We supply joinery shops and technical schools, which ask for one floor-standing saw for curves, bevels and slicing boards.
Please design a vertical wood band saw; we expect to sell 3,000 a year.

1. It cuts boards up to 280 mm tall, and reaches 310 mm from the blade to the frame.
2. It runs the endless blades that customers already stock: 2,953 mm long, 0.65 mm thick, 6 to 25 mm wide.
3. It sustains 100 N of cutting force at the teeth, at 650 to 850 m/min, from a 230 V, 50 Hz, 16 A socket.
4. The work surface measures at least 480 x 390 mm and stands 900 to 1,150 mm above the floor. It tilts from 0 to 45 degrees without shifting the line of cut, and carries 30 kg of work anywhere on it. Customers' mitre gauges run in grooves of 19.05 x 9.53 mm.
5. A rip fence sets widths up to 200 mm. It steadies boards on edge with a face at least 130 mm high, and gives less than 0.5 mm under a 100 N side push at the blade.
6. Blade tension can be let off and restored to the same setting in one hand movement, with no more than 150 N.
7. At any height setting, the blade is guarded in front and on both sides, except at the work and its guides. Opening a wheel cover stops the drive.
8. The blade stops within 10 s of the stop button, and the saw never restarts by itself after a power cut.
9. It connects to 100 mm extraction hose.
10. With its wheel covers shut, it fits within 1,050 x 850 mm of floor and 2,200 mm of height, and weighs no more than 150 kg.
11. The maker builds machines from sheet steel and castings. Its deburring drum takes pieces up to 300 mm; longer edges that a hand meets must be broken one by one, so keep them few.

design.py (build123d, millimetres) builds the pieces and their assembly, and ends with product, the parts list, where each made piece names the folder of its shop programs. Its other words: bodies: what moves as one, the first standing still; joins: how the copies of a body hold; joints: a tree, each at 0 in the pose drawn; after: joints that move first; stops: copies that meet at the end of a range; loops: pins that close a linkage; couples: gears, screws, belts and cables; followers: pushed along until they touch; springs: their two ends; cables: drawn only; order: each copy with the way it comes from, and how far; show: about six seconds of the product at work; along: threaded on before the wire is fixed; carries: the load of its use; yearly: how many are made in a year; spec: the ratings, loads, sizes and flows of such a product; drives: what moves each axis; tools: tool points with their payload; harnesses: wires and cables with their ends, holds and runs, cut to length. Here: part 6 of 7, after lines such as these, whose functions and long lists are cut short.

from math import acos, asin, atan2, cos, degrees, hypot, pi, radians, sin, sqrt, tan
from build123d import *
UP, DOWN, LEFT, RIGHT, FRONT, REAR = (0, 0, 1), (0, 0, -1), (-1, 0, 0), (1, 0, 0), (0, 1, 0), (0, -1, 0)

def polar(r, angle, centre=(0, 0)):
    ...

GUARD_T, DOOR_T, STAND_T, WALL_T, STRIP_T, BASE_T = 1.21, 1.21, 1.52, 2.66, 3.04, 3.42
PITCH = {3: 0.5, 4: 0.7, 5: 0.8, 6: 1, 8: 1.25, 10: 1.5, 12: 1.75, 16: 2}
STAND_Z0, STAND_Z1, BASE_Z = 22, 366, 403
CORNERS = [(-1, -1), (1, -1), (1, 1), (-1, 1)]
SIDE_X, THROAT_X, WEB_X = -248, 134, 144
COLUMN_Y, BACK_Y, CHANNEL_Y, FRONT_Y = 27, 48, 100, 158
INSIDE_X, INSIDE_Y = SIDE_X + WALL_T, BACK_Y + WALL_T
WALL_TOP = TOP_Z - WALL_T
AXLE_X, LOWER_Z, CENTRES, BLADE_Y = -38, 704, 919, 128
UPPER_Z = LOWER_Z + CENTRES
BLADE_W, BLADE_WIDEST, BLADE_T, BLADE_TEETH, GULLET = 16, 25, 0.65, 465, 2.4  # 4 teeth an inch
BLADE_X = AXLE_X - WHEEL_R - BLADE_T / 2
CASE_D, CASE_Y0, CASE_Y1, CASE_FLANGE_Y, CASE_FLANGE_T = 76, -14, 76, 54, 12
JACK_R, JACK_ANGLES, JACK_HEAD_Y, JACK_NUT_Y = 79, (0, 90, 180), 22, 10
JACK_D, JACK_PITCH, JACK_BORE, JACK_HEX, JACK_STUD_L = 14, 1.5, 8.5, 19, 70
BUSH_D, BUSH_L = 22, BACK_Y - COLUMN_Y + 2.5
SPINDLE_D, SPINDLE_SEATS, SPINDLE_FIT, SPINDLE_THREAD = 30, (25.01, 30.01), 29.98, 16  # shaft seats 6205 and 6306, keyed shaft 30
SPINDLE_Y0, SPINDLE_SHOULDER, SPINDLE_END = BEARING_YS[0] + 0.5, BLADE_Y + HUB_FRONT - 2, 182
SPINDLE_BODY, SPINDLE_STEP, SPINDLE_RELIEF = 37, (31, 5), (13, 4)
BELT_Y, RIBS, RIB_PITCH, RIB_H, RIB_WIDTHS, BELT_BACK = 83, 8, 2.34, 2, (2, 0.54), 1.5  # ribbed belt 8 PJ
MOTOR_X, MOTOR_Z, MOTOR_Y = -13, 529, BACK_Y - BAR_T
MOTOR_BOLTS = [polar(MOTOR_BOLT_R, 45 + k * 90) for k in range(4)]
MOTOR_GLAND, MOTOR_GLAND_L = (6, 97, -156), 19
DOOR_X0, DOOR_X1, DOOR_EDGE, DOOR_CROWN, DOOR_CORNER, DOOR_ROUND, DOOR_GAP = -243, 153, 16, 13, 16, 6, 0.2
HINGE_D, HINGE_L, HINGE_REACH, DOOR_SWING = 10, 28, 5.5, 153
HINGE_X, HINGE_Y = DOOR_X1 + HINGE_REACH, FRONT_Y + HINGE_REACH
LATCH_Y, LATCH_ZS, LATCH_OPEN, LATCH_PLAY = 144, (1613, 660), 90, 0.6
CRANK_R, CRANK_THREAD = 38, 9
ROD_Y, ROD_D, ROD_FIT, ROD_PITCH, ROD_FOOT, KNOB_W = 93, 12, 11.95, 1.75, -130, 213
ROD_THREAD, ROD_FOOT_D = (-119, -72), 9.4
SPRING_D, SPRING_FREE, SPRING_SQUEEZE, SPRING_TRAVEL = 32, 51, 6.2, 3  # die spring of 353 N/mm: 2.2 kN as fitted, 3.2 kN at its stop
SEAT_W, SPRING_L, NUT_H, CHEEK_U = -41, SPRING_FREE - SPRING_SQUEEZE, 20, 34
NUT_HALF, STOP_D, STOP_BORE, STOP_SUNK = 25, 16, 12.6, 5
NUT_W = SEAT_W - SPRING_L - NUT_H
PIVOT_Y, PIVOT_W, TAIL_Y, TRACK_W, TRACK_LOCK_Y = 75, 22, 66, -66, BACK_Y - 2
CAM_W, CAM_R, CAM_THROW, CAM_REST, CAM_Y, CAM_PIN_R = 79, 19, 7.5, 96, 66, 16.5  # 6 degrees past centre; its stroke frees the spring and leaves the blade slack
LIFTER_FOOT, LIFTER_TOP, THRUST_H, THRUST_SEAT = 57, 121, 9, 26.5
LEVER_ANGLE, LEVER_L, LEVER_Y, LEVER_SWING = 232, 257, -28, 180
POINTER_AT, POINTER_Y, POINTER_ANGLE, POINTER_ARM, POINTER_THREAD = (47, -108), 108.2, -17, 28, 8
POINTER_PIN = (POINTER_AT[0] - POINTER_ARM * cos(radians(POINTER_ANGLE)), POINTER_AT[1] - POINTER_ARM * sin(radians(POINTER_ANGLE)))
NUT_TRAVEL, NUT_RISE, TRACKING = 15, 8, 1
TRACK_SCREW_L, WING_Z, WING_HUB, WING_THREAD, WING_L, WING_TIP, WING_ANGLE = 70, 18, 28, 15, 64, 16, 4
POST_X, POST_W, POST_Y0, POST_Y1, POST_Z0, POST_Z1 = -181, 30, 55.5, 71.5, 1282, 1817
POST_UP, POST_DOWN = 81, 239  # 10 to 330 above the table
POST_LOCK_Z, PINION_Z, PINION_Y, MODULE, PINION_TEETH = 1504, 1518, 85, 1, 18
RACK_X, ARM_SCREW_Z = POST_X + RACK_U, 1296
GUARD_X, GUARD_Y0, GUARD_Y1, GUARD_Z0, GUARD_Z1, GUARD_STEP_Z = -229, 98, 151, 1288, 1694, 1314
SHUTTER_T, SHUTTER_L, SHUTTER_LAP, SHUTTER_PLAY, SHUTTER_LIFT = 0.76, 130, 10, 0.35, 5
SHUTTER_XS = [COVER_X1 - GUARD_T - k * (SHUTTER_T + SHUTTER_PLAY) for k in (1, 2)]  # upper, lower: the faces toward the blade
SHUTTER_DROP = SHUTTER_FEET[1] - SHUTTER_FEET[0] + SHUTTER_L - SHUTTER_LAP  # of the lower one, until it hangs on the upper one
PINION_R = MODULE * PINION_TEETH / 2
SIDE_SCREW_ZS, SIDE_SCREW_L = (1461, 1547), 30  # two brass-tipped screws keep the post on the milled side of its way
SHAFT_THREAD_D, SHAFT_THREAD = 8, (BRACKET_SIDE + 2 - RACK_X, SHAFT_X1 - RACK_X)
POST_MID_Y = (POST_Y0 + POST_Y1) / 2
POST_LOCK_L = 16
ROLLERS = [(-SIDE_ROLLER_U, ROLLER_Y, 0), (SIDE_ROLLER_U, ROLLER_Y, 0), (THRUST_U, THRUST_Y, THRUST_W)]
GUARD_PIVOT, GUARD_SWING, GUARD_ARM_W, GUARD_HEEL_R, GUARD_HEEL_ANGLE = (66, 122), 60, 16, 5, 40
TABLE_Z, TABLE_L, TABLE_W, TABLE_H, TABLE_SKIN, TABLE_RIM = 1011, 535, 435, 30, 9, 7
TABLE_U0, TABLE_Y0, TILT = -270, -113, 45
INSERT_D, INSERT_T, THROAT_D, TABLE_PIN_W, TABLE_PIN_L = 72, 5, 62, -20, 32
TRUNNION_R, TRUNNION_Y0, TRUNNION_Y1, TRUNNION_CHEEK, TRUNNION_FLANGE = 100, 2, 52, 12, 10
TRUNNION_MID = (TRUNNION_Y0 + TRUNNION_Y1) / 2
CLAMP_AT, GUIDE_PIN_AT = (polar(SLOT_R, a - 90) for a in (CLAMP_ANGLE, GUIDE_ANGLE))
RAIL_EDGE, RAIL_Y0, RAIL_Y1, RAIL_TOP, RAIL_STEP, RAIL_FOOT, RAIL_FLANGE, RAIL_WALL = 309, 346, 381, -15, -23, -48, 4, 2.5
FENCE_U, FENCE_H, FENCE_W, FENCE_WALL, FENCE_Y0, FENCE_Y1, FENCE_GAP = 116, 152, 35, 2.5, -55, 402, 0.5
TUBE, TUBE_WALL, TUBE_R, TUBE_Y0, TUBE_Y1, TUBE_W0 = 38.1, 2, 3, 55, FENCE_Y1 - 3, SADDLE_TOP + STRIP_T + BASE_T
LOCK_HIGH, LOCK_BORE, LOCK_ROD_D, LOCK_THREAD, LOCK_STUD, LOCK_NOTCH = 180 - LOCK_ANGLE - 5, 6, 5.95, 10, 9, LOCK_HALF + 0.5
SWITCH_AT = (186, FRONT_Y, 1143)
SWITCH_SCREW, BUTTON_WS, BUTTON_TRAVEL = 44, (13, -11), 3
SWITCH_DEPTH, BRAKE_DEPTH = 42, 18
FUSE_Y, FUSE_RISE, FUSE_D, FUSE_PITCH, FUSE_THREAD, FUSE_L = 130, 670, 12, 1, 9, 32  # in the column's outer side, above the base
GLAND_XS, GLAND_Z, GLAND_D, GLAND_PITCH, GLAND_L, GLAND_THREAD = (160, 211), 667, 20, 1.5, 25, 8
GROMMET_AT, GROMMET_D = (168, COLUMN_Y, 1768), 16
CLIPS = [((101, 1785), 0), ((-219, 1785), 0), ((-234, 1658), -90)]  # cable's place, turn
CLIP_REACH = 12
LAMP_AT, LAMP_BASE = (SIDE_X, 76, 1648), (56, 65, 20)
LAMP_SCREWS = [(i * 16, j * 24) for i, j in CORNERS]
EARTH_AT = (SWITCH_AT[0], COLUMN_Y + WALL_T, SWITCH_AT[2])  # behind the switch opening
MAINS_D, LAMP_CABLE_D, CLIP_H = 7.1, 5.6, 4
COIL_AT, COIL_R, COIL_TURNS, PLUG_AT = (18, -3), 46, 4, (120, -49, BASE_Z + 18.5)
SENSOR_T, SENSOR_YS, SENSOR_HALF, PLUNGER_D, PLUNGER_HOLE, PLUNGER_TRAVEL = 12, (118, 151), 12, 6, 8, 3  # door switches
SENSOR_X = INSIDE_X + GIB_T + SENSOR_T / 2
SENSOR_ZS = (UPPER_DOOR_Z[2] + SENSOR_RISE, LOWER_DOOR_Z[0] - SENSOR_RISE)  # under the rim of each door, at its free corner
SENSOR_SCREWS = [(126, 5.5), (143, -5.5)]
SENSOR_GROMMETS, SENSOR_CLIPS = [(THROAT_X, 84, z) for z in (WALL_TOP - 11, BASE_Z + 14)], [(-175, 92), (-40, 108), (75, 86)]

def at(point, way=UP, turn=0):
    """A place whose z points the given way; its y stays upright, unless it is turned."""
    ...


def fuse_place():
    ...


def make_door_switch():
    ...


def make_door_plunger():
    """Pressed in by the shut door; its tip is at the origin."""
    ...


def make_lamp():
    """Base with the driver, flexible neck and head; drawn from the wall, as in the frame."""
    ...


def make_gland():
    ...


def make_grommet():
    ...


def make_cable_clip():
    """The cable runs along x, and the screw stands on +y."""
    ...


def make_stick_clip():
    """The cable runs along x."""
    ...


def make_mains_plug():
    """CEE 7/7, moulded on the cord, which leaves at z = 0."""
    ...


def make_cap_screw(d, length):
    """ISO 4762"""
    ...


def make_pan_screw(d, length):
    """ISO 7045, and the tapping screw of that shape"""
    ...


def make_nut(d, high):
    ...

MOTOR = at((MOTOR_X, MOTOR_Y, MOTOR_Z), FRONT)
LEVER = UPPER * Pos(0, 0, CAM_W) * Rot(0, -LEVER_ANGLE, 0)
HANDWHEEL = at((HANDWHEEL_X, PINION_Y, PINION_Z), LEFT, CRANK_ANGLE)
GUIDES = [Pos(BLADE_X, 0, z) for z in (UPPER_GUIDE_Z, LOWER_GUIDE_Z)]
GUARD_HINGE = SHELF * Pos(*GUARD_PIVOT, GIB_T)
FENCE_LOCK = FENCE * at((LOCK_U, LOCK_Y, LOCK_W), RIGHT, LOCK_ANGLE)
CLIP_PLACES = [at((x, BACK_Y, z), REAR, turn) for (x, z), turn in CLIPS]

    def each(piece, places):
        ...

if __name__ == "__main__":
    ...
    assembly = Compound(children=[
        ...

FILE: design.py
        at(EARTH_AT, FRONT) * Pos(0, 0, 3.6) * make_nut(5, 4.7),  # Earth nut-1
        at(PLUG_AT, RIGHT) * make_mains_plug(),  # Mains plug-1
        Pos(*LAMP_AT) * make_lamp(),  # Lamp-1
        *each(make_pan_screw(4, 25), [Pos(*LAMP_AT) * at((-LAMP_BASE[2], a, b), LEFT) for a, b in LAMP_SCREWS]),  # Lamp screw
        *each(make_gland(), [at((x, COLUMN_Y, GLAND_Z), REAR) for x in GLAND_XS]),  # Gland
        *each(make_grommet(), [at(GROMMET_AT, REAR)] + [at(p, LEFT) for p in SENSOR_GROMMETS]),  # Grommet
        *each(make_door_switch(), [Pos(SENSOR_X, 0, z) for z in SENSOR_ZS]),  # Door switch
        *each(make_door_plunger(), [at((SENSOR_X, FRONT_Y + DOOR_GAP / 2, z), FRONT) for z in SENSOR_ZS]),  # Door plunger
        *each(make_cap_screw(3, 16), [at((SENSOR_X + SENSOR_T / 2, y, z + w), RIGHT) for z in SENSOR_ZS for y, w in SENSOR_SCREWS]),  # Door switch screw
        *each(make_stick_clip(), [at((x, y, z), way) for z, way in ((WALL_TOP, DOWN), (BASE_Z, UP)) for x, y in SENSOR_CLIPS]),  # Stick clip
        *each(make_cable_clip(), CLIP_PLACES),  # Cable clip
        *each(make_pan_screw(4, 6), [place * Pos(0, CLIP_REACH, 2.4) for place in CLIP_PLACES]),  # Clip screw
    ])


WHITE, BLACK, RED, BLACK_PLASTIC, ALLOY, DARK_IRON = "#e3e5e3 paint", "blackened steel", "#d8262c paint", "#262628 plastic", "aluminium", "#3c3c40 paint"
STEEL, SHEET, TURNING, IRON, NYLON = "mild steel S235", "steel DC01", "free-cutting steel 11SMnPb30", "cast iron", "PA6-GF30"


def made(material, finish, *names, **more):
    return {name: {"folder": name.lower().replace(" ", "_"), "material": material, "finish": finish, **more} for name in names}


def bought(what, *names, **more):
    return {name: {"bought": what, **more} for name in names}


def thread(d, pitch, start, end, male=False):
    return {"male": male, "d": d, "pitch": pitch, "from": start, "to": end}


def on_z(d, pitch, z0, z1, male=False):
    return [thread(d, pitch, (0, 0, z0), (0, 0, z1), male)]


def run(name, *numbers):
    """Copies of a piece: all up to one number, or those from a first to a last."""
    return [f"{name}-{k}" for k in range(numbers[0] if len(numbers) > 1 else 1, numbers[-1] + 1)]


def one(*names):
    return [name if name[-1].isdigit() or name[0] == "@" else name + "-1" for name in names]


def put(names, way=None, travel=40, **more):
    return {"put": one(*([names] if isinstance(names, str) else names)), **({"from": way, "travel": travel} if way else {}), **more}


def group(name, *steps):
    return {"group": name, "steps": list(steps)}


def joins(kind, *pairs):
    return [[*one(a, b), kind] for a, b in pairs]


def joint(name, kind, on, point, axis, span=None, **more):
    return {"name": name, "type": kind, "on": on, "moves": name, "at": point, "axis": axis, **({"range": span} if span else {}), **more}


def stop(name, value, a, b):
    return {"joint": name, "at": value, "between": one(a, b)}


def toward(place):
    return tuple(Plane(place).z_dir)


MOTOR_UNIT = "single-phase induction motor 230 V 1.5 kW 1420 rpm IEC 90 B14, with capacitors and thermal cut-out"
SWITCH_UNIT = "no-volt release switch 230 V 16 A with electronic DC injection brake for motors to 2.2 kW, and terminals for two door switches in its coil circuit"
SENSOR_UNIT = "door interlock limit switch 250 V 3 A, with sprung plunger and lead"
ROLLER_NAMES = [f"{level} {side} roller" for level in ("upper", "lower") for side in ("outer", "inner", "thrust")]
CORNER_ENDS, CORNER_PANELS = [f"Stand end-{1 + (i < 0)}" for i, _ in CORNERS], [f"Stand panel-{1 + (j > 0)}" for _, j in CORNERS]
RACK_RATIO = pi * PINION_R / 180
FENCE_RANGE = (BLADE_T / 2 - FENCE_U, THROAT_X - BLADE_X - FENCE_W - TUBE - FENCE_U)  # from the blade to the column
FENCE_CLEAR = 110  # out of the guide post's way when the table tilts
CAM_LIFT = 2 * CAM_THROW * sin(radians(CAM_REST))
WING_RUN = (TRACK_LOCK_Y - WING_HUB - TAIL_Y + TRACK_SCREW_L) * 360 / PITCH[10]  # back to the knob
LOCK_SWING, LEVER_EASED = 110, 25
ALONG_LEVER = toward(LEVER * at((0, 0, 0), RIGHT))
DOOR_LIFT = {"turn": {"at": (HINGE_X, HINGE_Y, 0), "axis": DOWN, "angle": 60}, "path": [(0, 0, 22), (0, 100, 0)]}

SWITCH_BACK = FRONT_Y - SWITCH_DEPTH - BRAKE_DEPTH
CLIP_Y = BACK_Y - CLIP_H
COIL = [(*polar(COIL_R, -90 - k * 45, COIL_AT), BASE_Z + MAINS_D * (0.55 + k / 7.5)) for k in range(8 * COIL_TURNS - 2)]


def tabs(**pins):
    """Spade terminals on the back of the switch, each at (x, z) from its middle."""
    places = {name: (SWITCH_AT[0] + x, SWITCH_BACK, SWITCH_AT[2] + z) for name, (x, z) in pins.items()}
    return {"on": "Switch case-1", "by": "spade 6.3", "at": places["L"], "out": REAR, "pins": places}


def cord(name, source, tail, gland_x, z, amps, length, lead, inside, out):
    """A three-core cable from its source through a gland, up the column to the switch and the earth stud; the earth core is the last to come taut."""
    jacket_end = (inside, 68, 1070)
    cores = (("L", "brown"), ("N", "blue"), ("PE", "green-yellow"))
    net = lambda core: core if core == "PE" else core + tail
    return {"name": name, "after": "Mains plug-1",
            "ends": {"far": source, "strip": {"by": "strip", "at": jacket_end, "along": UP}, "switch": tabs(L=(-9, z), N=(9, z)),
                     "earth": {"on": "Earth stud-1", "by": "ring M5", "at": (EARTH_AT[0], EARTH_AT[1] + 1 + (tail != ""), EARTH_AT[2]), "out": out, "row": FRONT}},
            "holds": {"gland": {"by": f"Gland-{GLAND_XS.index(gland_x) + 1}", "at": (gland_x, COLUMN_Y - 13, GLAND_Z), "along": FRONT}},
            "runs": [["far", length, *lead, "gland", 455, (gland_x, 52, GLAND_Z + 7), (gland_x, 70, GLAND_Z + 45), "strip"], ["strip", 105 + z, "switch"], ["strip", 135, "earth"]],
            "cables": [{"kind": "3x1.5 cable", "d": MAINS_D, "from": "far", "to": "strip", "cores": [[net(core), core, core, colour, *([amps] if core != "PE" else [])] for core, colour in cores]}],
            "wires": [[net(core), f"strip.{core}", "earth.1" if core == "PE" else f"switch.{core}", f"1.5 mm2 {colour}", *([amps] if core != "PE" else [])] for core, colour in cores]}


def door_lead(k, name, clip_z, pins, lengths, lead):
    """From a door switch along the roof or the floor, and through the column to the coil circuit of the main switch."""
    holds = {f"clip {n + 1}": {"by": f"Stick clip-{3 * k + n + 1}", "at": (x, y, clip_z), "along": RIGHT} for n, (x, y) in enumerate(SENSOR_CLIPS)}
    holds["grommet"] = {"by": f"Grommet-{k + 2}", "at": SENSOR_GROMMETS[k], "along": RIGHT}
    return {"name": name, "after": "Mains plug-1", "holds": holds,
            "ends": {"door": {"on": f"Door switch-{k + 1}", "by": "lead", "at": (SENSOR_X, SENSOR_YS[0], SENSOR_ZS[k]), "out": REAR}, "switch": tabs(L=(-9, 7 - 14 * k), N=(9, 7 - 14 * k))},
            "runs": [["door", *[word for pair in zip(lengths, holds) for word in pair], lengths[-1], *lead, "switch"]],
            "cables": [{"kind": "2x0.75 cable", "d": LAMP_CABLE_D, "from": "door", "to": "switch", "cores": [[net, pin, tab, colour, 0.05] for net, pin, tab, colour in zip(pins, ("COM", "NO"), "LN", ("brown", "black"))]}]}


product = {
    "name": "Steel-frame 14-inch wood band saw",
    "yearly": 3000,
    "pieces": {
        **made(SHEET, WHITE, "Stand end", "Stand panel", "Upper door", "Lower door", "Scale bridge", "Height pointer"),
        **made(STEEL, WHITE, "Base", "Column front", "Column web", "Channel cover", "Lower housing", "Deck", "Lower sill", "Shelf", "Shelf gusset", "Shelf knee", "Cross box", "Chip tray",
               "Upper housing", "Roof", "Upper sill", "Housing rib", "Slide rail", "Keeper", "Switch pad", "Foot plate", "Base spacer", "Tracking bar"),
        **made(STEEL, WHITE, "Column", threads=[thread(GLAND_D, GLAND_PITCH, (x, COLUMN_Y, GLAND_Z), (x, COLUMN_Y + WALL_T, GLAND_Z)) for x in GLAND_XS]),
        **made(STEEL, WHITE, "Jack bush", threads=on_z(JACK_D, JACK_PITCH, 0, BUSH_L)),
        **made(SHEET, "#55585a paint", "Throat gusset"),
        **made(SHEET, "#b4b6b6 paint", "Throat plate"),
        **made(TURNING, "zinc steel", "Latch stud"),
        **made(SHEET, RED, "Blade guard", "Guard cover", "Guard side", "Upper shutter", "Lower shutter", "Lower guard", "Lower guard channel", "Tension pointer", "Tilt pointer"),
        **made(STEEL, RED, "Guard spacer", "Lower guard arm"),
        **made("PC", "clear", "Side window", "Door window", "Lens"),
        **made("aluminium 5052-H32", ALLOY, "Rating plate", "Rail scale", "Fence plate", "Tube pad"),
        **made("aluminium 5052-H32", "white paint", "Height scale"),
        **made("aluminium 5052-H32", "yellow paint", "Tension scale"),
        **made("ABS", "#55585a plastic", "Post wiper"),
        **made("ABS", BLACK_PLASTIC, "Dust port", "Rail cap", "Saddle cap"),
        **made("ABS", "#e0452f plastic", "Table insert"),
        **made(NYLON, BLACK_PLASTIC, "Latch knob", "Lever grip"),
        **made("plywood", "beech", "Chip block"),
        **made(IRON, DARK_IRON, "Upper wheel", "Lower wheel", "Driven pulley", "Trunnion", "Cam block"),
        **made(IRON, DARK_IRON, "Bearing case", threads=[thread(8, 1.25, *((*polar(JACK_R, a), CASE_FLANGE_Y + t) for t in (0, CASE_FLANGE_T))) for a in JACK_ANGLES]),
        **made(IRON, IRON, "Table"),
        **made("ductile iron", DARK_IRON, "Slide", "Axle hinge", "Lifter"),
        **made(IRON, "#c9cacb paint", "Post bracket"),
        **made("aluminium A380", "#c9cacb paint", "Cradle", "Guide holder"),
        **made("aluminium A380", DARK_IRON, "Guide arm", "Guide foot"),
        **made("aluminium A380", "#262628 paint", "Handwheel", "Tracking lock"),
        **made("rubber NR", "#8a6a48 rubber", "Tyre"),
        **made("steel C45", BLACK, "Spindle", threads=on_z(SPINDLE_THREAD, 2, SPINDLE_SHOULDER + SPINDLE_RELIEF[1], SPINDLE_END, True)),
        **made("steel C45", BLACK, "Upper axle", "Cam shaft", "Lever bar", "Guide post", "Rack", "Pinion", "Lock cam"),
        **made("steel C45", BLACK, "Tension rod", threads=on_z(ROD_D, ROD_PITCH, *ROD_THREAD, True)),
        **made(STEEL, BLACK, "Tension nut", threads=[thread(ROD_D, ROD_PITCH, (0, ROD_Y, NUT_W), (0, ROD_Y, NUT_W + NUT_H - STOP_SUNK))]),
        **made(TURNING, BLACK, "Jack sleeve", threads=on_z(JACK_D, JACK_PITCH, -3, JACK_HEAD_Y - CASE_FLANGE_Y, True)),
        **made(TURNING, BLACK, "Pinion shaft", threads=on_z(SHAFT_THREAD_D, PITCH[SHAFT_THREAD_D], *SHAFT_THREAD, True)),
        **made(SHEET, BLACK, "Bearing cap"),
        **made(TURNING, BLACK, "Motor pulley", "Rod collar", "Spring stop", "Axle spacer", "Handwheel collar", "Roller pin", "Roller cap", "Guide tail", "Table pin", "Cam rod"),
        **made(STEEL, BLACK, "End washer", "Motor plate", "Lever hub", "Pointer link", "Post gib"),
        **made("aluminium 6063-T6", ALLOY, "Rail", "Saddle", "Fence", "Fence tube"),
        **made("steel C45", BLACK, "Clamp leaf", flexible=True),

        **bought(MOTOR_UNIT, "Motor case", finish="#b9bcbe paint", material="aluminium A380", grams=15500, threads=[thread(8, 1.25, (x, y, 0), (x, y, -15)) for x, y in MOTOR_BOLTS]),
        **bought(MOTOR_UNIT, "Motor shaft", finish="steel", material="steel C45", grams=1600),
        **bought(MOTOR_UNIT, "Motor cowl", finish="#202022 paint", material=SHEET, grams=500),
        **bought(MOTOR_UNIT, "Motor terminal box", finish=BLACK_PLASTIC, material="ABS V0", grams=600),
        **bought(SWITCH_UNIT, "Switch case", finish=BLACK_PLASTIC, material="PA6 V0", grams=140),
        **bought(SWITCH_UNIT, "Start button", finish="#2fa372 plastic", material="PA6 V0", grams=5),
        **bought(SWITCH_UNIT, "Stop button", finish="#d8403c plastic", material="PA6 V0", grams=5),
        **bought(SENSOR_UNIT, "Door switch", finish=BLACK_PLASTIC, material="PA6 V0", grams=15),
        **bought(SENSOR_UNIT, "Door plunger", finish="#e3e5e3 plastic", material="acetal (POM)", grams=0.5),
        **bought("LED work lamp 230 V 3 W on a flexible arm, with driver and switch", "Lamp", finish=BLACK_PLASTIC, material="ABS V0", grams=650),
        **bought("band saw blade 2953 x 16 x 0.65, 4 teeth an inch", "Blade", finish=BLACK, material="spring steel", grams=220, flexible=True),
        **bought("ribbed belt 8 PJ 737", "Belt", finish="black rubber", material="rubber CR", grams=53),
        **bought("die spring ISO 10243 32 x 51, extra heavy, free length 51, 353 N/mm", "Tension spring", finish=BLACK, material="spring steel", grams=145),
        **bought("disc spring 20 x 8.2 x 0.8, free height 1.4, 560 N at 1.1", "Drag spring", finish=BLACK, material="spring steel", grams=1.6, flexible=True),
        **bought("threaded stud M8 x 70 with hexagon socket, class 8.8", "Jack stud", finish=BLACK, material="bolt steel 23MnB4", grams=22, threads=on_z(8, 1.25, 0, -JACK_STUD_L, True)),
        **bought("set screw M6 x 30 with brass tip", "Gib screw", finish=BLACK, material=STEEL, grams=5, threads=on_z(6, 1, 0, -SIDE_SCREW_L, True)),
        **bought("thrust ball bearing 51101", "Thrust bearing seat", "Thrust bearing race", finish="steel", material="bearing steel 100Cr6", grams=11),
        **{f"{name} {ring}": {"bought": f"ball bearing {number} 2RS", "finish": "steel", "material": "bearing steel 100Cr6", "grams": grams}
           for name, number, rings in (("Rear bearing", 6205, (44, 84)), ("Front bearing", 6306, (120, 230)), ("Wheel bearing", 6203, (22, 43)), ("Roller", 608, (4, 8))) for ring, grams in zip(("inner", "outer"), rings)},
        **bought("weld nut DIN 929 M8", "Gib weld nut", finish=BLACK, material=STEEL, grams=6, threads=on_z(8, 1.25, 0, 6.5)),
        **bought("weld nut DIN 929 M8", "Stand weld nut", "Stop weld nut", finish=WHITE, material=STEEL, grams=6, threads=on_z(8, 1.25, 0, 6.5)),
        **bought("weld nut DIN 929 M5", "Latch weld nut", finish=WHITE, material=STEEL, grams=1.2, threads=on_z(5, 0.8, 0, 4)),
        **bought("levelling foot 44, M10 x 36", "Foot", finish="black rubber", material=STEEL, grams=60, threads=on_z(10, 1.5, 14, 50, True)),
        **bought("lobed knob 56 with stud M10 x 70", "Tracking knob", finish=BLACK_PLASTIC, material=STEEL, grams=95, threads=on_z(10, 1.5, 0, -TRACK_SCREW_L, True)),
        **bought("lobed knob 56 with long hub and brass-tipped stud M8 x 16", "Post lock knob", finish=BLACK_PLASTIC, material=STEEL, grams=55, threads=on_z(8, 1.25, 0, -POST_LOCK_L, True)),
        **bought("ratchet lever 70 with stud M8 x 32", "Table lock lever", finish="#202022 paint", material=STEEL, grams=95, threads=on_z(8, 1.25, 0, -32, True)),
        **bought("ratchet lever 45 with stud M6 x 50", "Fence lever", finish="#202022 paint", material=STEEL, grams=45, threads=on_z(6, 1, 0, -50, True)),
        **bought("spacer sleeve 10 x 6.4 x 40", "Fence sleeve", finish=BLACK, material=STEEL, grams=15),
        **bought("fluted handle 28 x 80 with stud M8", "Lock handle", finish=BLACK_PLASTIC, material=NYLON, grams=55, threads=on_z(8, 1.25, 0, -LOCK_STUD, True)),
        **bought("revolving handle 16 x 54 with stud M6", "Crank handle", finish=BLACK_PLASTIC, material=NYLON, grams=25, threads=on_z(6, 1, 0, -CRANK_THREAD, True)),
        **bought("knurled thumb screw M6 x 12", "Thumb screw", "Lower guard screw", finish="chrome", material=STEEL, grams=22, threads=on_z(6, 1, 0, -12, True)),
        **bought("knurled thumb screw M6 x 20", "Long thumb screw", finish="chrome", material=STEEL, grams=24, threads=on_z(6, 1, 0, -20, True)),
        **bought("shoulder screw DIN 923 M4 x 2", "Shoulder screw", finish=BLACK, material=STEEL, grams=2, threads=on_z(4, 0.7, 0, -6, True)),
        **bought("square nut DIN 557 M6", "Saddle nut", finish="zinc steel", material=STEEL, grams=3, threads=on_z(6, 1, 0, 5)),
        **bought("slot nut M6", "Slot nut", finish="zinc steel", material=STEEL, grams=11, threads=on_z(6, 1, 0, 5)),
        **bought("self-adhesive glide pad of nylon tape, 15 x 30 x 0.4", "Fence glide", finish=BLACK_PLASTIC, material="PA6", grams=0.2),
        **bought("plug for square tube 38", "Tube plug", finish=BLACK_PLASTIC, material="HDPE", grams=8),
        **bought("plug for round tube 32", "Grip plug", finish=BLACK_PLASTIC, material="HDPE", grams=3),
        **bought("wheel brush on a stem, tapped M8", "Wheel brush", finish=BLACK_PLASTIC, material="PA6", grams=30, threads=on_z(8, 1.25, 0, 20)),
        **bought("parallel key DIN 6885 A 8 x 7 x 70", "Spindle key", finish="steel", material="steel C45", grams=30),
        **bought("hardened washer DIN 6340 M16", "Spindle washer", finish=BLACK, material="steel C45", grams=64),
        **bought("spring washer DIN 127 M8", "Base spring washer", "Motor spring washer", finish=BLACK, material="spring steel", grams=1.6),
        **bought("circlip DIN 472 72 x 2.5", "Case circlip", finish=BLACK, material="spring steel", grams=18, flexible=True),
        **bought("circlip DIN 472 40 x 1.75", "Hub circlip", finish=BLACK, material="spring steel", grams=5, flexible=True),
        **bought("parallel key DIN 6885 A 8 x 7 x 40", "Motor key", finish="steel", material="steel C45", grams=17),
        **bought("weld-on lift-off hinge 10 x 56, pin half", "Hinge pin", finish=WHITE, material=STEEL, grams=22),
        **bought("weld-on lift-off hinge 10 x 56, socket half", "Hinge sleeve", finish=WHITE, material=STEEL, grams=13),
        **bought("shoulder screw 6 x 12, M5", "Latch axle", finish=BLACK, material=STEEL, grams=7, threads=on_z(5, 0.8, 0, -9.5, True)),
        **bought("wave spring 6.4 x 12, 25 N at 0.6", "Latch wave washer", finish=BLACK, material="spring steel", grams=0.3),
        **bought("dowel pin ISO 8735 8 m6 x 30, hardened, tapped for a puller", "Trunnion pin", finish="steel", material="bearing steel 100Cr6", grams=10),
        **bought("spring pin ISO 8752 6 x 45", "Lever pin", finish=BLACK, material="spring steel", grams=6),
        **bought("spring pin ISO 8752 6 x 20", "Cam stop pin", finish=BLACK, material="spring steel", grams=3),
        **bought("spring pin ISO 8752 4 x 26", "Rod pin", "Handwheel pin", finish=BLACK, material="spring steel", grams=1.6),
        **bought("spring pin ISO 8752 4 x 10", "Lower guard pin", finish=BLACK, material="spring steel", grams=0.6),
        **bought("spring pin ISO 8752 3 x 14", "Pinion pin", finish=BLACK, material="spring steel", grams=0.5),
        **bought("flanged earth weld stud M5 x 12", "Earth stud", finish="copper", material=STEEL, grams=3, threads=on_z(5, 0.8, 1, 12, True)),
        **bought("serrated lock washer DIN 6798 A M5", "Earth washer", finish="zinc steel", material="spring steel", grams=0.3),
        **bought("panel fuse holder M12 x 1 with leads, and fuse 5 x 20 T 1 A 250 V", "Fuse holder", finish=BLACK_PLASTIC, material="PA6 V0", grams=8, threads=on_z(FUSE_D, FUSE_PITCH, 0, -FUSE_THREAD, True)),
        **bought("mains plug CEE 7/7 16 A 250 V, moulded on", "Mains plug", finish=BLACK_PLASTIC, material="PVC", grams=50),
        **bought("cable gland M20 x 1.5 with strain relief, for cable of 6 to 12", "Gland", finish=BLACK_PLASTIC, material="PA6", grams=11, threads=on_z(GLAND_D, GLAND_PITCH, 0, -GLAND_THREAD, True)),
        **bought("cable grommet 16 for 5.6 mm cable", "Grommet", finish="black rubber", material="rubber EPDM", grams=3),
        **bought("cable clip 5.6", "Cable clip", finish=BLACK_PLASTIC, material="PA6", grams=1),
        **bought("self-adhesive cable clip 5.6", "Stick clip", finish="#e3e5e3 plastic", material="PA6", grams=1),
        **{name: {"bought": size, "finish": BLACK} for size, names in {
            "ISO4762 M8x50": ["Base bolt"], "ISO4762 M8x20": ["End screw", "Brush screw"], "ISO4762 M8x16": ["Cam block screw", "Grip screw"], "ISO4762 M8x25": ["Trunnion bolt"],
            "ISO4762 M6x20": ["Arm screw"], "ISO4762 M6x12": ["Guide foot screw"], "ISO4762 M5x20": ["Guard screw"],
            "ISO4762 M5x12": ["Roller cap screw"], "ISO4762 M5x10": ["Post stop screw", "Latch screw"], "ISO4762 M3x16": ["Door switch screw"],
            "ISO7380 M8x25": ["Bracket screw"], "ISO7380 M8x20": ["Cradle bolt"], "ISO7380 M5x12": ["Keeper screw"], "ISO7380 M5x10": ["Roller screw"],
            "ISO7380 M4x10": ["Bearing cap screw", "Link screw"], "ISO7380 M4x8": ["Tilt pointer screw"],
            "ISO10642 M8x20": ["Motor screw"], "ISO10642 M4x16": ["Rack screw"], "ISO7380 M4x6": ["Port screw", "Height pointer screw"], "ISO7380 M5x16": ["Chip block screw"], "ISO7045 M4x10": ["Switch screw"],
            "ISO7045 M4x6": ["Clip screw"], "TAPPING 3.5x13": ["Rail cap screw"], "TAPPING 2.9x9.5": ["Saddle cap screw"], "ISO4017 M8x70": ["Stop bolt"], "ISO4017 M8x16": ["Motor bolt"],
            "ISO4017 M6x20": ["Rail bolt"], "ISO4026 M8x16": ["Lever set screw"], "ISO4026 M6x6": ["Pulley set screw"],
            "ISO4032 M8": ["Jack nut", "Stop nut"], "ISO4032 M6": ["Gib screw nut"], "ISO4035 M8": ["Drag nut"], "ISO4035 M10": ["Foot lock nut", "Tracking stop nut"], "ISO7089 M10": ["Tracking washer"],
            "ISO7089 M8": ["Base washer", "Motor washer", "Cam block washer", "Bracket washer", "Drag washer", "Table lock washer"]}.items() for name in names},
        **{name: {"bought": size} for size, names in {
            "ISO4032 M5": ["Earth nut"], "ISO7040 M16": ["Spindle nut"], "ISO7380 M6x10": ["Fence plate screw"], "ISO7045 M4x25": ["Lamp screw"], "ISO7045 M3x6": ["Window screw"], "RIVET 3x4.5": ["Window rivet"],
            "ISO2338 10x90": ["Hinge pivot"]}.items() for name in names},
    },
    "bodies": {
        "frame": one("Base"),
        "motor": one("Motor shaft", "Motor key", "Motor pulley", "Pulley set screw"),
        "lower wheel": one("Spindle", "Spindle key", "Driven pulley", "Lower wheel", "Tyre", "Spindle washer", "Spindle nut", "End washer", "End screw", "Rear bearing inner", "Front bearing inner"),
        "release lever": one("Cam shaft", "Cam stop pin", "Lever hub", "Lever pin", "Lever bar", "Lever set screw", "Lever grip", "Grip screw", "Grip plug"),
        "lifter": one("Lifter", "Thrust bearing seat"),
        "tension knob": one("Tension rod", "Handwheel-2", "Thrust bearing race") + run("Rod collar", 2) + run("Rod pin", 4),
        "tension nut": one("Tension nut", "Tension spring", "Spring stop", "Shoulder screw-2"),
        "slide": one("Slide", "Hinge pivot", "Pointer link", "Shoulder screw") + run("Link screw", 2),
        "tension pointer": one("Tension pointer"),
        "tracking knob": one("Tracking knob", "Tracking stop nut"),
        "tracking lock": one("Tracking lock"),
        "axle tilt": one("Axle hinge", "Upper axle", "Axle spacer", "End washer-2", "End screw-2") + run("Wheel bearing inner", 2),
        "upper wheel": one("Upper wheel", "Tyre-2") + run("Wheel bearing outer", 2) + run("Hub circlip", 2),
        "handwheel": one("Handwheel", "Handwheel collar", "Handwheel pin", "Crank handle", "Pinion shaft", "Pinion", "Pinion pin") + run("Drag spring", 2) + run("Drag nut", 2),
        "post lock": one("Post lock knob"),
        "guide post": one("Guide post", "Rack", "Post stop screw", "Guard spacer", "Blade guard", "Guard cover", "Guard side", "Height scale", "Guide arm", "Arm screw", "Guide holder", "Guide tail",
                          "Long thumb screw", "Roller screw")
        + run("Rack screw", 2) + run("Guard screw", 2) + run("Roller pin", 3) + run("Roller inner", 3) + run("Roller cap", 2) + run("Roller cap screw", 2) + run("Thumb screw", 3),
        "upper shutter": one("Upper shutter"),
        "lower shutter": one("Lower shutter"),
        "lower guard": one("Lower guard", "Lower guard channel", "Lower guard arm", "Lower guard pin"),
        "lower guard lock": one("Lower guard screw"),
        **{name: [f"Roller outer-{k + 1}"] for k, name in enumerate(ROLLER_NAMES)},
        "table lock": one("Table lock lever"),
        "table": one("Table", "Trunnion", "Table insert", "Rail", "Rail scale") + run("Trunnion bolt", 4) + run("Rail bolt", 3) + run("Rail cap", 2) + run("Rail cap screw", 4),
        "table pin": one("Table pin"),
        "fence": one("Saddle", "Lens", "Clamp leaf", "Cam rod", "Fence plate", "Tube pad", "Fence tube", "Fence", "Fence glide") + run("Saddle cap", 2) + run("Saddle cap screw", 4)
        + run("Fence plate screw", 4) + run("Saddle nut", 4) + run("Tube plug", 2) + run("Slot nut", 2) + run("Fence sleeve", 2) + run("Fence lever", 2),
        "fence lock": one("Lock cam", "Lock handle"),
        "upper door": one("Upper door", "Door window", "Latch stud", "Latch screw") + run("Hinge sleeve", 2) + run("Window rivet", 4),
        "lower door": one("Lower door", "Latch stud-2", "Latch screw-2") + run("Hinge sleeve", 3, 4),
        "upper latch": one("Latch knob"),
        "lower latch": one("Latch knob-2"),
        "start button": one("Start button"),
        "stop button": one("Stop button"),
        "upper plunger": one("Door plunger"),
        "lower plunger": one("Door plunger-2"),
    },
    "joins": [
        # Spot and projection welds
        *joins("weld", *[(end, panel) for end in run("Stand end", 2) for panel in run("Stand panel", 2)], ("Stop weld nut", "Deck"), ("Throat plate", "Channel cover"),
               ("Earth stud", "Column"), ("Gib weld nut", "Post gib"), ("Latch weld nut", "Upper housing"), ("Latch weld nut-2", "Lower housing"), ("Switch pad", "Upper housing"), ("Switch pad-2", "Lower housing"),
               ("Lower guard channel", "Lower guard"), *zip(run("Stand weld nut", 4), CORNER_ENDS)),
        # MIG seams and stitches
        *joins("weld", ("Column", "Base"), ("Column front", "Base"), ("Column front", "Column"), ("Column web", "Column"), ("Column web", "Column front"),
               ("Channel cover", "Column web"), ("Lower housing", "Base"), ("Lower housing", "Column"), ("Deck", "Lower housing"), ("Deck", "Column"), ("Deck", "Channel cover"),
               ("Lower sill", "Base"), ("Shelf", "Lower housing"), ("Shelf", "Deck"), ("Shelf knee", "Shelf"), ("Cross box", "Lower housing"), ("Cross box", "Column"), ("Chip tray", "Lower housing"),
               ("Upper housing", "Column"), ("Roof", "Upper housing"), ("Roof", "Column"), ("Roof", "Column front"), ("Upper sill", "Upper housing"), ("Throat gusset", "Upper sill"), ("Scale bridge", "Upper housing"),
               *[(name, on) for name in ("Upper sill", "Throat gusset") for on in ("Column", "Channel cover")], ("Housing rib", "Upper housing"), ("Housing rib", "Upper sill"),
               *[(name, on) for name in run("Jack bush", 3) for on in ("Lower housing", "Cross box")], *[(name, on) for name in run("Shelf gusset", 2) for on in ("Shelf", "Lower housing")],
               *zip(run("Foot plate", 4), CORNER_ENDS), *zip(run("Foot plate", 4), CORNER_PANELS), *[(name, "Base") for name in run("Base spacer", 4)],
               *[("Tracking bar", name) for name in one("Upper housing") + run("Slide rail", 2)],
               *[(name, "Upper housing") for name in run("Slide rail", 2)], *[(name, "Column front") for name in run("Hinge pin", 4)],
               *[(name, "Upper door") for name in run("Hinge sleeve", 2)], *[(name, "Lower door") for name in run("Hinge sleeve", 3, 4)],
               ("Guard spacer", "Blade guard"), ("Guard side", "Blade guard"), ("Guard side", "Guard cover"), ("Lower guard", "Lower guard arm"), ("Tube pad", "Fence plate"), ("Fence tube", "Tube pad")),
        *joins("press", ("Rear bearing inner", "Spindle"), ("Front bearing inner", "Spindle"),
               *[(name, "Upper wheel") for name in run("Wheel bearing outer", 2)], ("Upper axle", "Axle hinge"), ("Spring stop", "Tension nut"), *zip(run("Guide tail", 2), run("Guide holder", 2)),
               ("Hinge pivot", "Slide"), ("Cam stop pin", "Cam shaft"), ("Lever pin", "Cam shaft"),
               *[(name, "Tension rod") for name in run("Rod pin", 4)], ("Pinion pin", "Pinion shaft"), ("Handwheel pin", "Pinion shaft"), ("Trunnion pin", "Cradle"), ("Lower guard pin", "Lower guard arm")),
        # The plugs hold by their soft ribs, and the grommets by their grooves
        *joins("press", *[(name, "Fence tube") for name in run("Tube plug", 2)], ("Grip plug", "Lever grip"), *[(name, "Column") for name in run("Grommet", 3)]),
        *joins("glue", ("Tyre-1", "Lower wheel"), ("Tyre-2", "Upper wheel"), ("Rating plate", "Upper housing"), ("Post wiper", "Roof"), ("Tension scale", "Scale bridge"), ("Height scale", "Guard cover"),
               ("Rail scale", "Rail"), ("Lens", "Saddle"), ("Fence glide", "Fence tube"), ("Tracking stop nut", "Tracking knob"), *[(name, "Roof") for name in run("Stick clip", 3)], *[(name, "Base") for name in run("Stick clip", 4, 6)]),
        *joins("rests", ("Table insert", "Table"), ("Mains plug", "Base")),
    ],
    "joints": [
        joint("motor", "hinge", "frame", (MOTOR_X, BELT_Y, MOTOR_Z), REAR),
        joint("lower wheel", "hinge", "frame", (AXLE_X, BLADE_Y, LOWER_Z), REAR),
        joint("release lever", "hinge", "frame", (AXLE_X, CAM_Y, UPPER_Z + CAM_W), FRONT, (0, LEVER_SWING), holds_by=one("Cam shaft", "Lifter")),
        joint("lifter", "slide", "frame", (AXLE_X, ROD_Y, UPPER_Z + LIFTER_TOP), UP, (-CAM_LIFT, 0.1)),
        # Knob, nut and slide have these travels with the blade off; with it on, the wheel stays and the spring takes up the stroke
        joint("tension knob", "hinge", "lifter", (AXLE_X, ROD_Y, UPPER_Z + KNOB_W), DOWN, (-NUT_TRAVEL * 360 / ROD_PITCH, NUT_RISE * 360 / ROD_PITCH), after={"release lever": LEVER_SWING}),
        joint("tension nut", "slide", "lifter", (AXLE_X, ROD_Y, UPPER_Z + NUT_W), UP, (-NUT_TRAVEL, NUT_RISE)),
        joint("slide", "slide", "tension nut", (AXLE_X, ROD_Y, UPPER_Z + SEAT_W), UP, (-SPRING_TRAVEL, SPRING_SQUEEZE), after={"release lever": LEVER_SWING}, holds_by="load"),

        joint("tension pointer", "hinge", "slide", (AXLE_X + POINTER_AT[0], POINTER_Y, UPPER_Z + POINTER_AT[1]), FRONT, (-14, 7)),
        joint("tracking knob", "screw", "frame", (AXLE_X, INSIDE_Y, UPPER_Z + TRACK_W), FRONT, (-360, 360), pitch=PITCH[10], after={"tracking lock": -400}, holds_by=one("Tracking lock", "Tracking washer")),
        joint("tracking lock", "screw", "tracking knob", (AXLE_X, TRACK_LOCK_Y, UPPER_Z + TRACK_W), FRONT, (-WING_RUN, 0), pitch=PITCH[10]),
        joint("axle tilt", "hinge", "slide", (AXLE_X, PIVOT_Y, UPPER_Z + PIVOT_W), RIGHT, (-TRACKING, TRACKING)),
        joint("upper wheel", "hinge", "axle tilt", (AXLE_X, BLADE_Y, UPPER_Z), REAR),
        joint("post lock", "screw", "frame", (POST_X, INSIDE_Y, POST_LOCK_Z), FRONT, (-10 * 360, 0), pitch=1.25, comes_out=True),
        joint("handwheel", "hinge", "frame", (RACK_X, PINION_Y, PINION_Z), LEFT, (-POST_DOWN / RACK_RATIO, POST_UP / RACK_RATIO), after={"post lock": -180}, holds_by=one("Post lock knob", "Guide post")),
        joint("guide post", "slide", "frame", (POST_X, POST_MID_Y, PINION_Z), UP, (-POST_DOWN, POST_UP), holds_by=one("Post lock knob", "Guide post")),
        # The shutters run in the guard; its ledge lifts them, and as it sinks they stay behind on their hooks
        joint("upper shutter", "slide", "frame", (SHUTTER_XS[0], BLADE_Y, GUARD_STEP_Z), UP, (0, POST_UP - SHUTTER_LIFT)),
        joint("lower shutter", "slide", "frame", (SHUTTER_XS[1], BLADE_Y, GUARD_STEP_Z), UP, (-SHUTTER_DROP, POST_UP)),
        joint("lower guard lock", "screw", "frame", tuple(GUARD_HINGE.position), DOWN, (-180, 0), pitch=PITCH[6]),
        joint("lower guard", "hinge", "frame", tuple(GUARD_HINGE.position), DOWN, (0, GUARD_SWING), after={"lower latch": LATCH_OPEN, "lower door": 100, "lower guard lock": -180},
              holds_by=one("Lower guard screw", "Lower guard arm")),
        *[joint(name, "hinge", "guide post" if k < 3 else "frame", tuple((GUIDES[k // 3] * Pos(ROLLERS[k % 3])).position), FRONT) for k, name in enumerate(ROLLER_NAMES)],
        joint("table lock", "screw", "frame", (BLADE_X + CLAMP_AT[0], TRUNNION_Y0, TABLE_Z + CLAMP_AT[1]), FRONT, (-90, 0), pitch=1.25),  # one stroke; ratcheted on, it screws right out
        joint("table", "hinge", "frame", (BLADE_X, TRUNNION_MID, TABLE_Z), REAR, (0, TILT), after={"table lock": -90, "fence lock": LOCK_SWING, "fence": FENCE_CLEAR, "post lock": -180, "handwheel": POST_UP / RACK_RATIO},
              holds_by=one("Table lock washer", "Trunnion")),
        joint("table pin", "slide", "table", (BLADE_X + TABLE_U0, BLADE_Y, TABLE_Z + TABLE_PIN_W), LEFT, (0, TABLE_PIN_L), loose=True),  # it sticks by its taper, and is drawn for each change of blade
        joint("fence", "slide", "table", (BLADE_X + FENCE_U, RAIL_Y0, TABLE_Z + RAIL_TOP), RIGHT, FENCE_RANGE, after={"fence lock": LOCK_SWING}, holds_by=one("Clamp leaf", "Rail"), lifts_off=True),
        joint("fence lock", "hinge", "fence", tuple(FENCE_LOCK.position), RIGHT, (0, LOCK_SWING), holds_by=one("Lock cam", "Clamp leaf")),
        *[joint(f"{level} latch", "hinge", "frame", (SIDE_X, LATCH_Y, LATCH_ZS[k]), RIGHT, (0, LATCH_OPEN), holds_by=[f"Latch wave washer-{k + 1}", f"Latch knob-{k + 1}"]) for k, level in enumerate(("upper", "lower"))],
        *[joint(f"{level} door", "hinge", "frame", (HINGE_X, HINGE_Y, LATCH_ZS[k]), DOWN, (0, DOOR_SWING), after={f"{level} latch": LATCH_OPEN}) for k, level in enumerate(("upper", "lower"))],
        *[joint(f"{name} button", "slide", "frame", (SWITCH_AT[0], FRONT_Y + 14, SWITCH_AT[2] + w), REAR, (0, BUTTON_TRAVEL)) for name, w in zip(("start", "stop"), BUTTON_WS)],
        *[joint(f"{level} plunger", "slide", "frame", (SENSOR_X, FRONT_Y, z), FRONT, (0, PLUNGER_TRAVEL)) for level, z in zip(("upper", "lower"), SENSOR_ZS)],
    ],
    "stops": [
        stop("release lever", 0, "Cam stop pin", "Cam block"), stop("release lever", LEVER_SWING, "Cam stop pin", "Cam block"),
        stop("tension nut", -NUT_TRAVEL, "Tension nut", "Rod pin"), stop("slide", -SPRING_TRAVEL, "Slide", "Spring stop"),
        stop("tracking knob", -360, "Tracking stop nut", "Tracking bar"), stop("tracking lock", -WING_RUN, "Tracking lock", "Tracking knob"),
        stop("guide post", POST_UP, "Guard spacer", "Post bracket"), stop("guide post", -POST_DOWN, "Post stop screw", "Post bracket"),
        stop("upper shutter", 0, "Upper shutter", "Upper sill"), stop("lower shutter", -SHUTTER_DROP, "Lower shutter", "Upper shutter"),
        stop("lower guard", 0, "Lower guard pin", "Shelf"), stop("lower guard", GUARD_SWING, "Lower guard arm", "Deck"),
        stop("table", 0, "Table", "Stop bolt"), stop("table", TILT, "Trunnion", "Table lock lever"),
        stop("fence", FENCE_RANGE[0], "Fence", "Blade"), stop("fence", FENCE_RANGE[1], "Fence tube", "Column"),
        stop("fence lock", 0, "Lock cam", "Clamp leaf"), stop("fence lock", LOCK_SWING, "Lock cam", "Saddle"),
        stop("upper door", 0, "Upper door", "Upper housing"), stop("lower door", 0, "Lower door", "Lower housing"),
        stop("upper door", DOOR_SWING, "Upper door", "Column front"), stop("lower door", DOOR_SWING, "Lower door", "Column front"),
        *[stop(f"{level} latch", end, f"Latch knob-{k + 1}", f"Latch stud-{k + 1}") for k, level in enumerate(("upper", "lower")) for end in (0, LATCH_OPEN)],
    ],
    "loops": [{"between": ["tension pointer", "tension nut"], "type": "slot", "at": (AXLE_X + POINTER_PIN[0], POINTER_Y, UPPER_Z + POINTER_PIN[1]), "axis": FRONT,
               "along": (cos(radians(POINTER_ANGLE)), 0, sin(radians(POINTER_ANGLE)))}],
    "couples": [
        {"follows": "lower wheel", "drive": "motor", "between": one("Driven pulley", "Motor pulley"), "belt": "Belt-1"},
        {"follows": "upper wheel", "drive": "lower wheel", "between": ["Tyre-2", "Tyre-1"], "belt": "Blade-1"},
        {"follows": "tension nut", "drive": "tension knob", "ratio": ROD_PITCH / 360, "between": one("Tension nut", "Tension rod")},
        {"follows": "guide post", "drive": "handwheel", "ratio": RACK_RATIO, "between": one("Rack", "Pinion")},
    ],
    "followers": [{"joint": "lifter", "between": one("Lifter", "Cam shaft"), "toward": -1}, {"joint": "axle tilt", "between": one("Axle hinge", "Tracking knob"), "toward": -1},
                  {"joint": "upper shutter", "between": one("Upper shutter", "Guard side"), "toward": -1}, {"joint": "lower shutter", "between": one("Lower shutter", "Guard side"), "toward": -1},
                  *[{"joint": f"{level} plunger", "between": [f"Door plunger-{k + 1}", f"{level.title()} door-1"], "toward": 1} for k, level in enumerate(("upper", "lower"))]],
    "springs": [{"copy": "Tension spring-1", "from": ["tension nut", (AXLE_X, ROD_Y, UPPER_Z + NUT_W + NUT_H)], "to": ["slide", (AXLE_X, ROD_Y, UPPER_Z + SEAT_W)]}],
    "drives": [{"joint": "motor", "by": one("Motor case", "Motor shaft"), "rated": 10.1, "peak": 22, "speed": 1420 * 6, "brake": True}],
    "tools": [{"on": "Table-1", "at": (BLADE_X, BLADE_Y, TABLE_Z), "payload_kg": 30}],
    "carries": [{"on": one("Table"), "newtons": 300}],
    # Supply: 230 V 50 Hz, 16 A socket, through the mains cord to the no-volt release switch; its stop button cuts both poles.
    # Motor: 9.6 A from the switch, through the motor cable; its capacitors and thermal cut-out are in its terminal box.
    # Brake: whenever the coil drops, the switch's module feeds the motor direct current through the same cable, and stops the blade in about 4 s.
    # Fuse: T 1 A, looped out of the switch from its supply side; it feeds the lamp and the coil circuit, whose leads are 0.75 mm2.
    # Lamp: 3 W, class II, from the fuse, through its own lead. Frame and motor are earthed at the stud.
    # Interlocks: a double-insulated switch under each door, in series with the coil of the main switch, through its own lead; an open door drops the motor and brakes it.
    "harnesses": [
        cord("Mains cord", {"on": "Mains plug-1", "by": "mould", "at": PLUG_AT, "out": LEFT}, "", GLAND_XS[1], 22, 9.6, 1590,
             [*COIL, (100, -25, 455), (140, -45, 520), (195, -66, 575), (226, -68, 615), (215, -36, 655)], 205, (0.5, 0, -0.87)),
        cord("Motor cable", {"on": "Motor terminal box-1", "by": "lead", "at": tuple((MOTOR * Pos(MOTOR_GLAND) * Pos(0, 0, -MOTOR_GLAND_L)).position), "out": REAR}, " motor", GLAND_XS[0], -22, 9.6, 420,
             [(0, -166, 626), (45, -180, 612), (95, -181, 595), (160, -148, 594), (178, -85, 618), (168, -28, 653)], 168, (-0.5, 0, -0.87)),
        {"name": "Lamp lead", "after": "Mains plug-1",
         "ends": {"lamp": {"on": "Lamp-1", "by": "lead", "at": (SIDE_X - 10, 68, LAMP_AT[2] - LAMP_BASE[1] / 2), "out": DOWN}, "switch": tabs(L=(-9, 30), N=(9, 30))},
         "holds": {**{f"clip {k + 1}": {"by": f"Cable clip-{k + 1}", "at": (x, CLIP_Y, z), "along": UP if turn else RIGHT} for k, ((x, z), turn) in enumerate(CLIPS)},
                   "grommet": {"by": "Grommet-1", "at": GROMMET_AT, "along": FRONT}},
         "runs": [["lamp", 235, (-263, 60, 1565), (-249, 34, 1538), (-219, 28, 1560), (-226, 39, 1605), "clip 3", 143, (-238, CLIP_Y, 1765), "clip 2", 318, "clip 1", 114, (134, 17, 1783), (157, -2, 1773), "grommet",
                   680, (GROMMET_AT[0], 62, 1750), (SWITCH_AT[0], 70, 1230), "switch"]],
         "cables": [{"kind": "2x0.75 cable", "d": LAMP_CABLE_D, "from": "lamp", "to": "switch", "cores": [["L fused", "L", "L", "brown", 0.05], ["N", "N", "N", "blue", 0.05]]}]},
        {"name": "Fuse leads", "after": "Mains plug-1",
         "ends": {"fuse": {"on": "Fuse holder-1", "by": "lead", "at": tuple((fuse_place() * Pos(0, 0, -FUSE_L)).position), "out": LEFT}, "switch": tabs(L=(-9, -30), F=(9, -30))},
         "runs": [["fuse", 95, "switch"]],
         "wires": [["L", "switch.L", "fuse.1", "1.5 mm2 brown", 0.1], ["L fused", "fuse.2", "switch.F", "1.5 mm2 black", 0.1]]},
        door_lead(0, "Upper door lead", WALL_TOP - CLIP_H, ("L fused", "doors"), (79, 137, 118, 60, 748), [(160, 82, 1775), (160, 80, 1260)]),
        door_lead(1, "Lower door lead", BASE_Z + CLIP_H, ("doors", "coil"), (79, 137, 118, 61, 765), [(160, 84, 446), (186, 88, 1040)]),
    ],
    "order": [
        group("frame",
              put("Base"), put(run("Base spacer", 4), DOWN), put("Column", UP), put("Earth stud", FRONT), put("Column web", FRONT), put("Column front", RIGHT, 130), put("Lower housing", UP, 530), put("Lower sill", FRONT),
              put(run("Jack bush", 3), REAR), put("Cross box", REAR), put("Chip tray", path=[(20, 0, 0), (0, 120, 0)]),
              group("deck", put("Deck"), put("Stop weld nut", DOWN)), put("@deck", UP), put("Shelf", UP), put(run("Shelf gusset", 2), REAR, 60), put("Shelf knee", FRONT),
              put("Channel cover", FRONT, 70), put("Upper housing", LEFT), put("Tracking bar", FRONT, 120), put(run("Slide rail", 2), FRONT, 120), put("Upper sill", FRONT, 120), put("Housing rib", path=[(0, 0, 30), (0, 120, 0)]),
              put("Scale bridge", FRONT, 120), put("Roof", UP), put("Throat gusset", FRONT, 70), put("Throat plate", LEFT), put(run("Hinge pin", 4), FRONT),
              put(run("Latch weld nut", 2), path=[(25, 0, 0), (0, 30, 0)]), *[put(f"Switch pad-{k}", path=[(25, 0, 0), (0, 0, rise), (0, 60, 0)]) for k, rise in ((1, -30), (2, 30))]),
        group("stand",
              put("Stand end"), put(run("Foot plate", 2, 3), LEFT), put(run("Stand weld nut", 2, 3), path=[(0, 0, -5), (-40, 0, 0)]),
              group("stand end", put("Stand end-2"), put(["Foot plate-1", "Foot plate-4"], RIGHT), put(["Stand weld nut-1", "Stand weld nut-4"], path=[(0, 0, -5), (40, 0, 0)])),
              put(run("Stand panel", 2), LEFT), put("@stand end", LEFT), put(run("Foot lock nut", 4), DOWN), put(run("Foot", 4), DOWN, 55)),
        put("@stand"), put("@frame", UP), put(run("Base washer", 4), UP), put(run("Base spring washer", 4), UP), put(run("Base bolt", 4), UP, 55),
        put("Side window", RIGHT), put(run("Window screw", 4), path=[(25, 0, 0), (0, 80, 0)]), put("Rating plate", REAR), put("Post wiper", UP),
        *[put([f"Door switch-{k}", f"Door plunger-{k}"], path=[(0, -10, 0), (30, 0, 0), (0, 0, rise), (0, 80, 0)]) for k, rise in ((1, -30), (2, 30))],
        *[put(run("Door switch screw", k, k + 1), path=[(25, 0, 0), (0, 0, rise), (0, 80, 0)]) for k, rise in ((1, -30), (3, 30))],
        put(run("Stick clip", 3), path=[(0, 0, -30), (0, 90, 0)]), put(run("Stick clip", 4, 6), path=[(0, 0, 30), (0, 90, 0)]),
        *[put(f"Grommet-{k}", path=[(-15, 0, 0), (0, 0, rise), (0, 110, 0)]) for k, rise in ((2, -30), (3, 30))],
        put("Dust port", REAR), put(run("Port screw", 2), REAR, 120), *[put(f"Port screw-{k}", path=[(0, -6, 0), (side, 0, 0), (0, -120, 0)]) for k, side in ((3, 15), (4, -15))],
        put("Dust port-2", LEFT), put(run("Port screw", 5, 6), LEFT, 120), *[put(f"Port screw-{k}", path=[(-6, 0, 0), (0, side, 0), (-120, 0, 0)]) for k, side in ((7, 15), (8, -15))],
        put("Chip block", path=[(18, 0, 18), (0, 120, 0)]), put(run("Chip block screw", 2), path=[(-11.5, 0, 11.5), (8, 0, 10), (0, 0, 25), (20, 0, 0), (0, 110, 0)]),

        group("spindle",
              group("shaft", put("Spindle"), put(["Rear bearing inner", "Rear bearing outer"], REAR), put(["Front bearing inner", "Front bearing outer"], FRONT, 140),
                    put("End washer", REAR), put("End screw", REAR)),
              put("Bearing case"), put("@shaft", FRONT, 110), put("Case circlip", FRONT, 120), put("Bearing cap", REAR), put(run("Bearing cap screw", 4), REAR), put(run("Jack stud", 3), REAR, 90), put("Spindle key", LEFT)),
        put(run("Jack sleeve", 3), REAR), put("@spindle", FRONT, 200), put(run("Jack nut", 3), REAR),
        group("motor",
              put(["Motor case", "Motor shaft", "Motor cowl", "Motor terminal box"]), put("Motor key", LEFT), put("Motor plate", FRONT, 60),
              put(run("Motor screw", 4), FRONT), put("Motor pulley", FRONT), put("Pulley set screw", LEFT)),
        put("@motor", REAR, 80), put(run("Motor washer", 2), FRONT), put(run("Motor spring washer", 2), FRONT), put(run("Motor bolt", 2), FRONT), put("Driven pulley", FRONT, 120),
        put("Belt", in_place="wound"),  # the endless belt is laid on with the motor swung up
        group("lower wheel", put("Lower wheel"), put("Tyre", FRONT)), put("@lower wheel", FRONT, 80), put("Spindle washer", FRONT), put("Spindle nut", FRONT),
        put("Wheel brush", FRONT, 120), put("Brush screw", REAR),

        put("Cam block", FRONT, 130), put(run("Cam block washer", 4), REAR), put(run("Cam block screw", 4), REAR),
        group("cam", put("Cam shaft"), put("Cam stop pin", REAR)), put("@cam", FRONT, 180), put("Lifter", FRONT, 110),
        put("Tracking washer", REAR), put("Tracking lock", REAR), put("Tracking knob", REAR, 60), put("Tracking stop nut", FRONT, 110),
        group("slide", put("Axle hinge"), put("Upper axle", FRONT, 50), put("Slide", DOWN, 120), put("Hinge pivot", RIGHT, 100)),
        put("@slide", FRONT, 130), put(run("Keeper", 2), FRONT, 70), put(run("Keeper screw", 6), FRONT),
        group("nut", put("Tension nut"), put("Spring stop", UP), put("Tension spring", UP, 60)),
        put("@nut", path=[(0, 0, -5), (0, 120, 0)]), put(["Thrust bearing seat", "Thrust bearing race"], path=[(0, 0, 5), (0, 90, 0)]), put(run("Rod collar", 2), FRONT, 90),
        group("rod", put("Tension rod"), put("Handwheel-2", UP), put("Rod pin-4", FRONT)), put("@rod", UP, 400), put(run("Rod pin", 3), FRONT),
        put("Pointer link", FRONT, 60), put(run("Link screw", 2), FRONT), put("Tension scale", FRONT, 60), put("Tension pointer", FRONT, 60), put(run("Shoulder screw", 2), FRONT),

        group("bracket", put("Post bracket"), put("Post gib", REAR), put("Gib weld nut", REAR)), put("@bracket", path=[(0, 8, 0), (0, 0, 10), (0, 120, 0)]), put(run("Bracket washer", 4), REAR), put(run("Bracket screw", 4), REAR),
        group("post", put("Guide post"), put("Rack", FRONT), put(run("Rack screw", 2), FRONT), put("Post stop screw", RIGHT)), put("@post", UP, 550),
        put("Pinion", FRONT, 90), put("Pinion shaft", LEFT, 130), put("Pinion pin", FRONT), put("Post lock knob", REAR),
        *[put(names, path=[(25, 0, 0), (0, 110, 0)]) for names in (run("Gib screw", 2), run("Gib screw nut", 2), "Drag washer", *run("Drag spring", 2), *run("Drag nut", 2))],
        group("lever", put("Lever hub"), put("Lever bar", ALONG_LEVER), put("Lever set screw", toward(LEVER)), put("Lever grip", REAR), put("Grip screw", REAR, 120), put("Grip plug", REAR)),
        put("@lever", REAR, 60), put("Lever pin", ALONG_LEVER, 50),
        group("handwheel", put("Handwheel"), put("Crank handle", LEFT)), put("Handwheel collar", LEFT, 50), put("@handwheel", LEFT), put("Handwheel pin", toward(HANDWHEEL * at((0, 0, 0), RIGHT))),
        group("upper wheel",
              put("Upper wheel"), put("Tyre-2", FRONT), put("Hub circlip", REAR), put("Hub circlip-2", FRONT),
              put(["Wheel bearing inner-1", "Wheel bearing outer-1"], REAR), put("Axle spacer", FRONT), put(["Wheel bearing inner-2", "Wheel bearing outer-2"], FRONT)),
        put("@upper wheel", FRONT, 60), put("End washer-2", FRONT), put("End screw-2", FRONT),
